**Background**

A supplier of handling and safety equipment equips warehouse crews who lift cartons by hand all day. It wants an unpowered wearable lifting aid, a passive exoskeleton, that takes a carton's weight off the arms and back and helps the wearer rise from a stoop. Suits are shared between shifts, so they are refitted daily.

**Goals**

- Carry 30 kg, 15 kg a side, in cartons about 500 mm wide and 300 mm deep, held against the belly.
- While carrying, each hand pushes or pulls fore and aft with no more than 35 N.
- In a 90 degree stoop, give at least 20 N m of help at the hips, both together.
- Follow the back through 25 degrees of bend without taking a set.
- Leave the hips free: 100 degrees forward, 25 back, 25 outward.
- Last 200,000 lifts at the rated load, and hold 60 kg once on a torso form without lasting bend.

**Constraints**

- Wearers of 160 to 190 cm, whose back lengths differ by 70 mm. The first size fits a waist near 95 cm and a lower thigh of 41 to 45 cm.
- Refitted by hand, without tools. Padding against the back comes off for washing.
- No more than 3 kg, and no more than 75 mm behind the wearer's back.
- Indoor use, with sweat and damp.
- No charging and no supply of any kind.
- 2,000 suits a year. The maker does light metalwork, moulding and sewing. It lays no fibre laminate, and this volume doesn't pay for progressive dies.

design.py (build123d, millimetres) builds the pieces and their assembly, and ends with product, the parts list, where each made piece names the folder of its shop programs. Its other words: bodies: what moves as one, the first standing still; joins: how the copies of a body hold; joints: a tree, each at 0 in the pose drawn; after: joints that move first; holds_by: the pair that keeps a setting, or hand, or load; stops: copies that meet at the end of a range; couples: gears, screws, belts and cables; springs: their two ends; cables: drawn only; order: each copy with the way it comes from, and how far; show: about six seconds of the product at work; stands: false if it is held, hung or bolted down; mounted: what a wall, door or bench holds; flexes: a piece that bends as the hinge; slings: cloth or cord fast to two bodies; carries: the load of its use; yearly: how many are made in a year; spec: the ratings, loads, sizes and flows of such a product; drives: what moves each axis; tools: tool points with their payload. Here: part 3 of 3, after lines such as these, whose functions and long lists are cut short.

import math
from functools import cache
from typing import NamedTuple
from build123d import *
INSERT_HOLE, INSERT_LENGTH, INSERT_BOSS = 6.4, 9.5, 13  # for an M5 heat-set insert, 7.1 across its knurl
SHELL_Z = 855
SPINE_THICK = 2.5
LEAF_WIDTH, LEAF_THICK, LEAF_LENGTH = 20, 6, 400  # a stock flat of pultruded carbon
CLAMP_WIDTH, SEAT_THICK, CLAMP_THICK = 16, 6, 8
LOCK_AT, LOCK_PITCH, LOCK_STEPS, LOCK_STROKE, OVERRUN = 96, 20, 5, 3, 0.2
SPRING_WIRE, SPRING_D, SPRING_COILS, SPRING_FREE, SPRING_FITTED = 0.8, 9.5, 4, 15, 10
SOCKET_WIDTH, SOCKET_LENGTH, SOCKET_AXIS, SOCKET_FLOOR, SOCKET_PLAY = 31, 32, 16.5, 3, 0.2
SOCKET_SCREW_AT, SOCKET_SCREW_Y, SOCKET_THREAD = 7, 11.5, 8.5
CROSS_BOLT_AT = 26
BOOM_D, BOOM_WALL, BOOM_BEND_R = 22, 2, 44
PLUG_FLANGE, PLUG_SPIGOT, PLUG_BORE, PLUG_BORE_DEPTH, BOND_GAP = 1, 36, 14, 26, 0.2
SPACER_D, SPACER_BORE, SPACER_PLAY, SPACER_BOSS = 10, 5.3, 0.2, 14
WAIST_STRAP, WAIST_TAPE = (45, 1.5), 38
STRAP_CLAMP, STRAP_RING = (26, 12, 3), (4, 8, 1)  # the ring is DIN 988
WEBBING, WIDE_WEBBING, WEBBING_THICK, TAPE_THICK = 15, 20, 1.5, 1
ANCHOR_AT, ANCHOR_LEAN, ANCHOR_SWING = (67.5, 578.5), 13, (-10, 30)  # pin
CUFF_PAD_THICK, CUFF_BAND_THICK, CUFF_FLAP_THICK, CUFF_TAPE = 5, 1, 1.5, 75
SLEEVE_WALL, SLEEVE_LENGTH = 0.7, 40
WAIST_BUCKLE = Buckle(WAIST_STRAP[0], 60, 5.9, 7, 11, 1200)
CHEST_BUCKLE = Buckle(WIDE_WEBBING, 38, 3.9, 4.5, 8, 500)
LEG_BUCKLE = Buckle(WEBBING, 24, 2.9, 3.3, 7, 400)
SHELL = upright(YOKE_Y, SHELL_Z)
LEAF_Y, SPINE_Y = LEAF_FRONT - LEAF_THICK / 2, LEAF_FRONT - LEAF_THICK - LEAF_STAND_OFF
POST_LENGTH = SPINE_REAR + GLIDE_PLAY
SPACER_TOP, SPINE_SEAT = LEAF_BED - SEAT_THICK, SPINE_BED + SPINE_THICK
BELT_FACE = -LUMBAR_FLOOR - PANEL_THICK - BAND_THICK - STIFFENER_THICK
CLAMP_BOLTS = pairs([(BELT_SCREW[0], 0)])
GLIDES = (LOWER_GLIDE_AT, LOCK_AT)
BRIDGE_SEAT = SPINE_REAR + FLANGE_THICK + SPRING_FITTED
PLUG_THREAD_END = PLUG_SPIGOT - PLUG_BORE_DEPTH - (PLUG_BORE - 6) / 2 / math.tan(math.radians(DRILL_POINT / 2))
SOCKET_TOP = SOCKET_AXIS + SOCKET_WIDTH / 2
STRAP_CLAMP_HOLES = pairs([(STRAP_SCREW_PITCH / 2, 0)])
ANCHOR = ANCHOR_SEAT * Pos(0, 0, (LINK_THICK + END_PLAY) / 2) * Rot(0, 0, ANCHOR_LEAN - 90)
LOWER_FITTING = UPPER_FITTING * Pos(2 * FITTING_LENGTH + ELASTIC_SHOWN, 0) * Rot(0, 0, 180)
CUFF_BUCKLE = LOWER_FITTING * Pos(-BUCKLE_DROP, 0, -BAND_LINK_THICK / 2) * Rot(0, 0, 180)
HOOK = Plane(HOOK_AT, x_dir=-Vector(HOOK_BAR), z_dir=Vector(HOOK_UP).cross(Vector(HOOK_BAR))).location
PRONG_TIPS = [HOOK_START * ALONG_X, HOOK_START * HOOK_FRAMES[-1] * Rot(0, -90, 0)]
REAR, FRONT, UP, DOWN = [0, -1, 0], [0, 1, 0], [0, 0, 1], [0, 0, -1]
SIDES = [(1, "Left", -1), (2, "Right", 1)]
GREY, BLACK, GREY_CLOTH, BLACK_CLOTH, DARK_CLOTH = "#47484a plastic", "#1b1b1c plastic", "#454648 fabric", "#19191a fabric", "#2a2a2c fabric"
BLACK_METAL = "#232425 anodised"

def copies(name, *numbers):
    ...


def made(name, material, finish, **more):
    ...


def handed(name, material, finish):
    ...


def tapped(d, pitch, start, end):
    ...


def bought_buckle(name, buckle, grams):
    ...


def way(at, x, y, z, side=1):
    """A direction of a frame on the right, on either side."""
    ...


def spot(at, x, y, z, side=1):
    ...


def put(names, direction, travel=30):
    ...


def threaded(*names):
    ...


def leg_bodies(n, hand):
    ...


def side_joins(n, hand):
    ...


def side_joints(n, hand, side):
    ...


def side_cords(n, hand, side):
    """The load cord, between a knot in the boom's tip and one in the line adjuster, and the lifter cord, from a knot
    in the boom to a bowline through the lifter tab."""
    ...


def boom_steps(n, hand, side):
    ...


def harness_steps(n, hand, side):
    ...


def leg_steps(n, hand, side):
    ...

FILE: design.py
def link_steps(n, hand, side):
    # A cuff's layers are sewn together flat, and rolled up as one
    cuff = [{"put": [f"Cuff pad-{n}"]}, *[{"put": [f"Cuff {name}-{n}"], "in_place": "wound"} for name in ("band", "tape", "flap")]]
    grip = [{"put": [f"Hook-{n}"]}, put(f"Hook grip-{n}", way(HOOK, 0, 1, 0, side), 60),
            put(copies("Hook sleeve", n, n + 2), way(HOOK * PRONG_TIPS[0], 0, 0, -1, side), SLEEVE_LENGTH + 5),
            put(f"Line adjuster-{n}", FRONT), threaded(f"{hand} hand strap-1")]
    # The buckle's bar goes into its tab sideways, and is swung into line
    swing = {"at": spot(CUFF_BUCKLE, 0, 0, 0, side), "axis": way(CUFF_BUCKLE, 0, 1, 0, side), "angle": 90}
    buckle = [{"put": [f"Buckle tab-{n}"]},
              {**put([f"Leg buckle plug-{n}", f"Leg buckle socket-{n}"], way(LOWER_FITTING, 1, 0, 0, side)), "turn": swing}]
    return [put(copies("Band link", n, n + 2), REAR), {"group": f"{hand} buckle", "steps": buckle},
            put(f"@{hand} buckle", way(LOWER_FITTING, -1, 0, 0, side)), put(copies("Tab rivet", n, n + 2), REAR),
            threaded(f"{hand} leg strap-1"), threaded(f"Elastic band-{n}"),
            put(copies("Band fitting", n, n + 2), REAR), put(copies("Fitting screw", *range(n, 9, 2)), FRONT),
            {"group": f"{hand} cuff", "steps": cuff}, put(f"@{hand} cuff", DOWN, 60), threaded(f"Cuff tab-{n}"),
            {"group": f"{hand} hook", "steps": grip}, put(f"@{hand} hook", FRONT)]


def each_side(rows):
    return [row for side in SIDES for row in rows(*side)]


def pose(trunk, left, right, hooks=(0, 0), spread=0):
    """The wearer's trunk and hips, and the hooks' swing outward and rearward."""
    move = {"trunk bend": trunk}
    for name, side, hip in (("left", -1, left), ("right", 1, right)):
        move |= {f"{name} hip flexion": hip, f"{name} strap bend": round(0.35 * hip), f"{name} hip abduction": spread,
                 f"{name} hook.tilt": -side * hooks[0], f"{name} hook.lean": hooks[1]}
    return move


UPPER_FRAME = ["Yoke-1", "Keeper-1", "Lock spring-1", "Lock bridge-1", "Upper cover-1", *copies("Cover screw", 4, 5, 6, 7),
               "Back pad-1", *copies("Pad tape", 3, 4, 5, 6), "Chest buckle plug-1", "Chest buckle socket-1",
               *[f"{name}-{n}" for n in range(1, 5) for name in ("Socket screw", "Strap ring", "Strap screw")],
               *[f"{hand} {name}-1" for _, hand, _ in SIDES for name in ("boom", "shoulder strap", "shoulder pad", "side strap")],
               *[f"{name}-{n}" for n in (1, 2) for name in ("Leaf glide", "Guide post", "Keeper bolt", "Keeper nut", "Boom socket", "Root plug",
                                                            "Cross bolt", "End screw", "Boom tip", "Tip pin", "Cord bush", "Lifter tab",
                                                            "Strap clamp", "Ladder lock", "Chest strap", "Chest tape", "Glide screw")]]
TORSO_RANGE = [-LOCK_PITCH * (LOCK_STEPS - 1) - OVERRUN, OVERRUN]
TRUNK_AT, TRUNK_RANGE = [0, SPINE_Y - SPINE_THICK / 2, 760], [0, 30]

product = {
    "name": "Passive back and arm lifting exoskeleton",
    "yearly": 2000,
    "pieces": {
        **made("Lumbar plate", "PA6-GF30", BLACK), **made("Lumbar cover", "PC-ABS", GREY), **made("Upper cover", "PC-ABS", GREY),
        **made("Spine", "aluminium 7075-T6", "#303133 paint"), **made("Yoke", "aluminium 7075-T6", "#48494b paint"),
        "Leaf": {"bought": f"pultruded carbon fibre flat {LEAF_WIDTH} x {LEAF_THICK} x {LEAF_LENGTH}, epoxy, 130 GPa, 1500 MPa in bending",
                 "material": "carbon fibre", "finish": BLACK, "grams": 74},
        **made("Leaf seat", "aluminium 7075-T6", BLACK_METAL), **made("Leaf shim", "aluminium 5052-H32", BLACK_METAL),
        **made("Leaf clamp", "aluminium 7075-T6", BLACK_METAL, threads=[tapped(5, 0.8, (x, y, 0), (x, y, CLAMP_THICK)) for x, y in CLAMP_BOLTS]),
        **made("Leaf glide", "acetal (POM)", BLACK), **made("Keeper", "aluminium 7075-T6", BLACK_METAL),
        **made("Lock pin", "stainless steel 303", "stainless steel"), **made("Lock spring", "stainless steel 304", "stainless steel"),
        **made("Lock bridge", "aluminium 5052-H32", BLACK_METAL), **made("Back pad", "foam", BLACK_CLOTH),
        **made("Boom socket", "aluminium 6061-T6", BLACK_METAL,
               threads=[*[tapped(4, 0.7, (SOCKET_SCREW_AT, y, 0), (SOCKET_SCREW_AT, y, SOCKET_THREAD)) for y in (-SOCKET_SCREW_Y, SOCKET_SCREW_Y)],
                        tapped(4, 0.7, (CROSS_BOLT_AT, 0, SOCKET_AXIS + BOOM_D / 2), (CROSS_BOLT_AT, 0, SOCKET_TOP))]),
        **handed("boom", "aluminium 6061-T6", "#67686b anodised"), **made("Boom tip", "acetal (POM)", BLACK),
        **made("Root plug", "aluminium 6061-T6", "aluminium", threads=[tapped(6, 1, (0, 0, -PLUG_FLANGE), (0, 0, PLUG_THREAD_END))]),
        **made("Lumbar panel", "fabric", DARK_CLOTH), **made("Lumbar pad", "foam", BLACK_CLOTH),
        **made("Belt band", "fabric", GREY_CLOTH), **made("Belt stiffener", "ABS", BLACK), **made("Belt pad", "foam", BLACK_CLOTH),
        **made("Belt lining", "foam", BLACK_CLOTH), **made("Belt plate", "aluminium 5052-H32", BLACK_METAL),
        **made("Waist strap", "fabric", DARK_CLOTH), **made("Waist tab", "fabric", DARK_CLOTH),
        **handed("shoulder strap", "fabric", "#37383a fabric"), **handed("shoulder pad", "foam", BLACK_CLOTH),
        **handed("side strap", "fabric", BLACK_CLOTH), **made("Chest strap", "fabric", BLACK_CLOTH), **made("Lifter tab", "fabric", BLACK_CLOTH),
        **made("Strap clamp", "stainless steel 304", "stainless steel",
               threads=[tapped(4, 0.7, (x, y, 0), (x, y, STRAP_CLAMP[2])) for x, y in STRAP_CLAMP_HOLES]),
        **made("Anchor link", "stainless steel 304", "stainless steel"), **made("Anchor bush", "brass C360", "brass"),
        **made("Anchor tab", "fabric", DARK_CLOTH), **handed("leg strap", "fabric", BLACK_CLOTH),
        **made("Band link", "aluminium 6061-T6", BLACK_METAL), **made("Band fitting", "PC-ABS", "#3a3b3d plastic"),
        **made("Elastic band", "fabric", "#222223 fabric"),
        **made("Buckle tab", "stainless steel 304", "#232425 paint"), **made("Cuff tab", "fabric", BLACK_CLOTH),
        **made("Cuff pad", "foam", "#222223 fabric"), **made("Cuff band", "fabric", GREY_CLOTH), **made("Cuff flap", "fabric", BLACK_CLOTH),
        **made("Hook", "steel C45", "#232425 zinc flake"), **made("Hook grip", "PA6-GF30", GREY),
        **handed("hand strap", "fabric", "#37383a fabric"),
        **bought_buckle("Waist", WAIST_BUCKLE, 26), **bought_buckle("Chest", CHEST_BUCKLE, 6), **bought_buckle("Leg", LEG_BUCKLE, 3),
        "Ladder lock": {"bought": "toothed ladder lock for 15 mm webbing, with a 20 mm eye, rated 1000 N", "material": "aluminium A380",
                        "finish": "#8a8b8d paint"},
        "Line adjuster": {"bought": "toothed ladder lock for 15 mm webbing, with a barrel for 4 mm cord, rated 1000 N", "material": "aluminium A380",
                          "finish": "#232425 paint"},
        **{name: {"bought": f"hook-and-loop tape, both halves, {size}", "material": "fabric", "finish": BLACK_CLOTH} for name, size in {
            "Pad tape": "self-adhesive patch 40 x 25", "Waist tape": f"sew-on, {WAIST_TAPE} wide", "Chest tape": f"sew-on, {WIDE_WEBBING} wide",
            "Cuff tape": f"sew-on, {CUFF_TAPE} wide"}.items()},
        "Hook sleeve": {"bought": "rubber end cap 6 x 40", "material": "rubber NBR", "finish": "black rubber"},
        "Cord bush": {"bought": "flanged nylon bush 5 x 7 x 5.5, flange 10 x 1.5", "material": "PA6", "finish": BLACK},
        "Insert M5": {"bought": "heat-set insert M5 x 9.5, 7.1 across its knurl, for a 6.4 hole", "material": "brass C360", "finish": "brass",
                      "threads": [tapped(5, 0.8, (0, 0, 0), (0, 0, -INSERT_LENGTH))]},
        **{name: {"bought": f"round spacer {SPACER_D} x {SPACER_BORE} x {length:g}, anodised", "material": "aluminium 6061-T6",
                  "finish": BLACK_METAL}
           for name, length in {"Belt spacer": SPACER_TOP - BELT_FACE, "Leaf spacer": LEAF_THICK, "Guide post": POST_LENGTH}.items()},
        "Belt nut": {"bought": "ISO7040 M5"}, "Keeper nut": {"bought": "ISO7040 M5"}, "Tab rivet": {"bought": "RIVET 2.5x5"},
        "Cover screw": {"bought": "TAPPING 3.5x16"}, "Glide screw": {"bought": "TAPPING 3.5x16"}, "Fitting screw": {"bought": "TAPPING 2.2x8"},
        "Strap ring": {"bought": "shim ring DIN 988 4 x 8 x 1", "material": "stainless steel 304", "finish": "stainless steel"},
        "Tip pin": {"bought": "slotted spring pin ISO 8752 3 x 22", "material": "stainless spring steel 301", "finish": "stainless steel"},
        # Class 10.9 with a black zinc-flake coat, and a patch of thread locker; socket screws are tightened to 3 N m, cross bolts to 1.5
        **{name: {"bought": size, "finish": "#232425 zinc flake"} for name, size in {
            "Spine screw": "ISO7380 M5x12", "Anchor screw": "ISO7380 M5x10", "Belt screw": "ISO7380 M5x35",
            "Strap screw": "ISO7380 M4x12", "End screw": "ISO7380 M6x12",
            "Keeper bolt": "ISO10642 M5x35", "Socket screw": "ISO10642 M4x16", "Cross bolt": "ISO10642 M4x40"}.items()},
    },
    "bodies": {"pelvis": ["Lumbar plate-1"], "spine top": ["Spine-1"], "left leaf": ["Leaf-1"], "right leaf": ["Leaf-2"], "shoulders": UPPER_FRAME,
               "lock": ["Lock pin-1"], **leg_bodies(1, "Left"), **leg_bodies(2, "Right")},
    "joins": [
        # Knurled inserts, melted in, and drawn at their hole's size
        *[[insert, "Lumbar plate-1", "press"] for insert in copies("Insert M5", 1, 2, 3, 4)],
        # One half of each patch is stuck to the pad, the other to the frame: the pads pull off for washing, and to reach the screws
        *[[patch, name, "glue"] for patch in copies("Pad tape", 1, 2) for name in ("Lumbar panel-1", "Lumbar pad-1")],
        *[[patch, name, "glue"] for patch in copies("Pad tape", 3, 4, 5, 6) for name in ("Yoke-1", "Back pad-1")],
        ["Belt stiffener-1", "Belt band-1", "sew"], ["Waist strap-1", "Belt band-1", "sew"], ["Waist tab-1", "Belt band-1", "sew"],
        ["Waist tape-1", "Waist strap-1", "sew"],
        ["Waist tab-1", "Waist buckle socket-1", "sew"],  # an eye round the bar, sewn to itself
        # Round the buckle's bar and back on their own hook-and-loop tape
        ["Waist strap-1", "Waist buckle plug-1", "tie"],
        ["Chest strap-2", "Chest buckle plug-1", "tie"], ["Chest strap-1", "Chest buckle socket-1", "tie"],
        *side_joins(1, "Left"), *side_joins(2, "Right"),
    ],
    "joints": [
        # Leaves and plate bend side by side, 6.2 N m a degree at the longest setting and 8.7 at the shortest; the leaves take 91% of it.
        # Both stay elastic through the whole range
        {"name": "trunk bend", "type": "hinge", "on": "pelvis", "moves": "spine top", "at": TRUNK_AT, "axis": [-1, 0, 0],
         "range": TRUNK_RANGE, "flexes": "Spine-1", "holds_by": "load"},
        {"name": "torso length", "type": "slide", "on": "spine top", "moves": "shoulders", "at": [0, LEAF_Y, SHELL_Z + sum(GLIDES) / 2],
         "axis": UP, "range": TORSO_RANGE, "after": {"height lock": LOCK_STROKE}, "holds_by": ["Lock pin-1", "Spine-1"]},
        {"name": "height lock", "type": "slide", "on": "shoulders", "moves": "lock", "at": spot(SHELL, 0, LOCK_AT, 0),
         "axis": REAR, "range": [0, LOCK_STROKE]},
        *each_side(side_joints),
    ],
    # The leaves run in the yoke's glides, so each turns with the trunk
    "couples": [{"follows": f"{hand.lower()} leaf", "drive": "trunk bend", "ratio": 1, "between": [f"Leaf-{n}", "Leaf glide-2"]}
                for n, hand, _ in SIDES],
    "stops": [{"joint": "height lock", "at": 0, "between": ["Lock pin-1", "Spine-1"]},
              {"joint": "height lock", "at": LOCK_STROKE, "between": ["Lock pin-1", "Lock bridge-1"]},
              *[{"joint": "torso length", "at": end, "between": ["Guide post-1", "Spine-1"]} for end in TORSO_RANGE],
              *[{"joint": f"{hand.lower()} hip abduction", "at": end, "between": [f"Anchor link-{n}", "Lumbar plate-1"]}
                for n, hand, _ in SIDES for end in ANCHOR_SWING]],
    "springs": [{"copy": "Lock spring-1", "from": ["lock", spot(SHELL, 0, LOCK_AT, BRIDGE_SEAT - SPRING_FITTED)],
                 "to": ["shoulders", spot(SHELL, 0, LOCK_AT, BRIDGE_SEAT)]}],
    "slings": [row for n, hand, _ in SIDES for row in ([f"Elastic band-{n}", f"{hand.lower()} strap", f"{hand.lower()} fitting"],
                                                       [f"{hand} side strap-1", "pelvis", "shoulders"])],
    "drives": [],  # unpowered: the wearer moves every axis
    # No supply, driver or wire: these are the two load cords and the two cords that lift the shoulder straps, of braided
    # polyester that breaks at 3 kN
    "cables": each_side(side_cords),
    "order": [
        {"put": ["Lumbar plate-1"]}, put(copies("Insert M5", 1, 2, 3, 4), REAR), *each_side(leg_steps),
        put(copies("Belt spacer", 1, 2, 3, 4), FRONT), put("Lumbar panel-1", FRONT),
        # Belt and harness are sewn on the bench, with their buckles threaded in, before they are screwed on
        {"group": "belt", "steps": [{"put": ["Belt band-1"]}, put("Belt stiffener-1", UP, 90), put(copies("Belt pad", 1, 2), UP, 100),
                                    put(copies("Belt lining", 1, 2), UP, 100)]},
        # The belt screws stand as studs, on which the leaves' clamp is stacked; the lower two are driven home last
        put("@belt", FRONT), put("Belt plate-1", FRONT), put(copies("Belt screw", 3, 4), FRONT, 40),
        put(copies("Leaf seat", 1, 2), REAR), put(copies("Leaf spacer", 1, 2, 3, 4), REAR), put(copies("Leaf", 1, 2), REAR),
        put(copies("Leaf shim", 1, 2), REAR), put("Spine-1", REAR), put(copies("Spine screw", 1, 2), REAR), put(copies("Belt nut", 1, 2), REAR),
        put("Leaf clamp-1", REAR), put(copies("Belt screw", 1, 2), FRONT, 40),
        put("Lumbar cover-1", REAR, 40), put(copies("Cover screw", 1, 2, 3), FRONT),
        put(copies("Pad tape", 1, 2), FRONT), put("Lumbar pad-1", FRONT),
        {"group": "yoke", "steps": [{"put": ["Yoke-1"]}, put("Leaf glide-1", REAR), put(copies("Glide screw", 1, 2), FRONT),
                                    *each_side(boom_steps)]},
        put("@yoke", UP, 115), put("Leaf glide-2", UP, 100),
        put(copies("Guide post", 1, 2), REAR), put(copies("Keeper bolt", 1, 2), FRONT, 40), put("Keeper-1", REAR),
        put("Lock pin-1", REAR), put("Lock spring-1", REAR), put("Lock bridge-1", REAR), put(copies("Keeper nut", 1, 2), REAR),
        put("Upper cover-1", REAR, 40), put(copies("Cover screw", 4, 5, 6, 7), FRONT),
        put(copies("Pad tape", 3, 4, 5, 6), FRONT), put("Back pad-1", FRONT),
        put(["Waist buckle plug-1", "Waist buckle socket-1"], FRONT), threaded("Waist strap-1", "Waist tab-1"), threaded("Waist tape-1"),
        put(copies("Ladder lock", 1, 2), FRONT), *each_side(harness_steps), threaded("Left side strap-1", "Right side strap-1"),
        put(["Chest buckle plug-1", "Chest buckle socket-1"], FRONT), threaded(*copies("Chest strap", 1, 2)), threaded(*copies("Chest tape", 1, 2)),
        *each_side(link_steps),
    ],
    "show": [
        {"move": pose(15, 75, 75, (6, -6), 14), "seconds": 1.5}, {"move": pose(15, 75, 75, (-5, -6), 14), "seconds": 0.4},
        {"move": pose(6, 0, 0, (-5, -2)), "seconds": 1.4},
        {"move": pose(6, 30, -10, (-5, -2)), "seconds": 0.6}, {"move": pose(6, -10, 30, (-5, -2)), "seconds": 0.7},
        {"move": pose(0, 0, 0), "seconds": 0.5},
        {"move": {"height lock": LOCK_STROKE}, "seconds": 0.3}, {"move": {"torso length": -3 * LOCK_PITCH}, "seconds": 0.7},
        {"move": {"height lock": 0}, "seconds": 0.3},
    ],
    "carries": [{"on": copies("Hook", 1, 2), "newtons": 294}],
    "tools": [{"on": f"Hook-{n}", "at": spot(HOOK, 0, -34, 25, side), "payload_kg": 15} for n, _, side in SIDES],
    "stands": False,
    # The wearer's hips hold these
    "mounted": ["Lumbar pad-1", "Belt band-1"],
    "spec": {"grams": 2770, "size": [None, None, 1170],
             "loads": [{"on": f"Anchor link-{n}", "newtons": 125, "way": way(ANCHOR, 1, 0, 0, side)} for n, _, side in SIDES]},
}
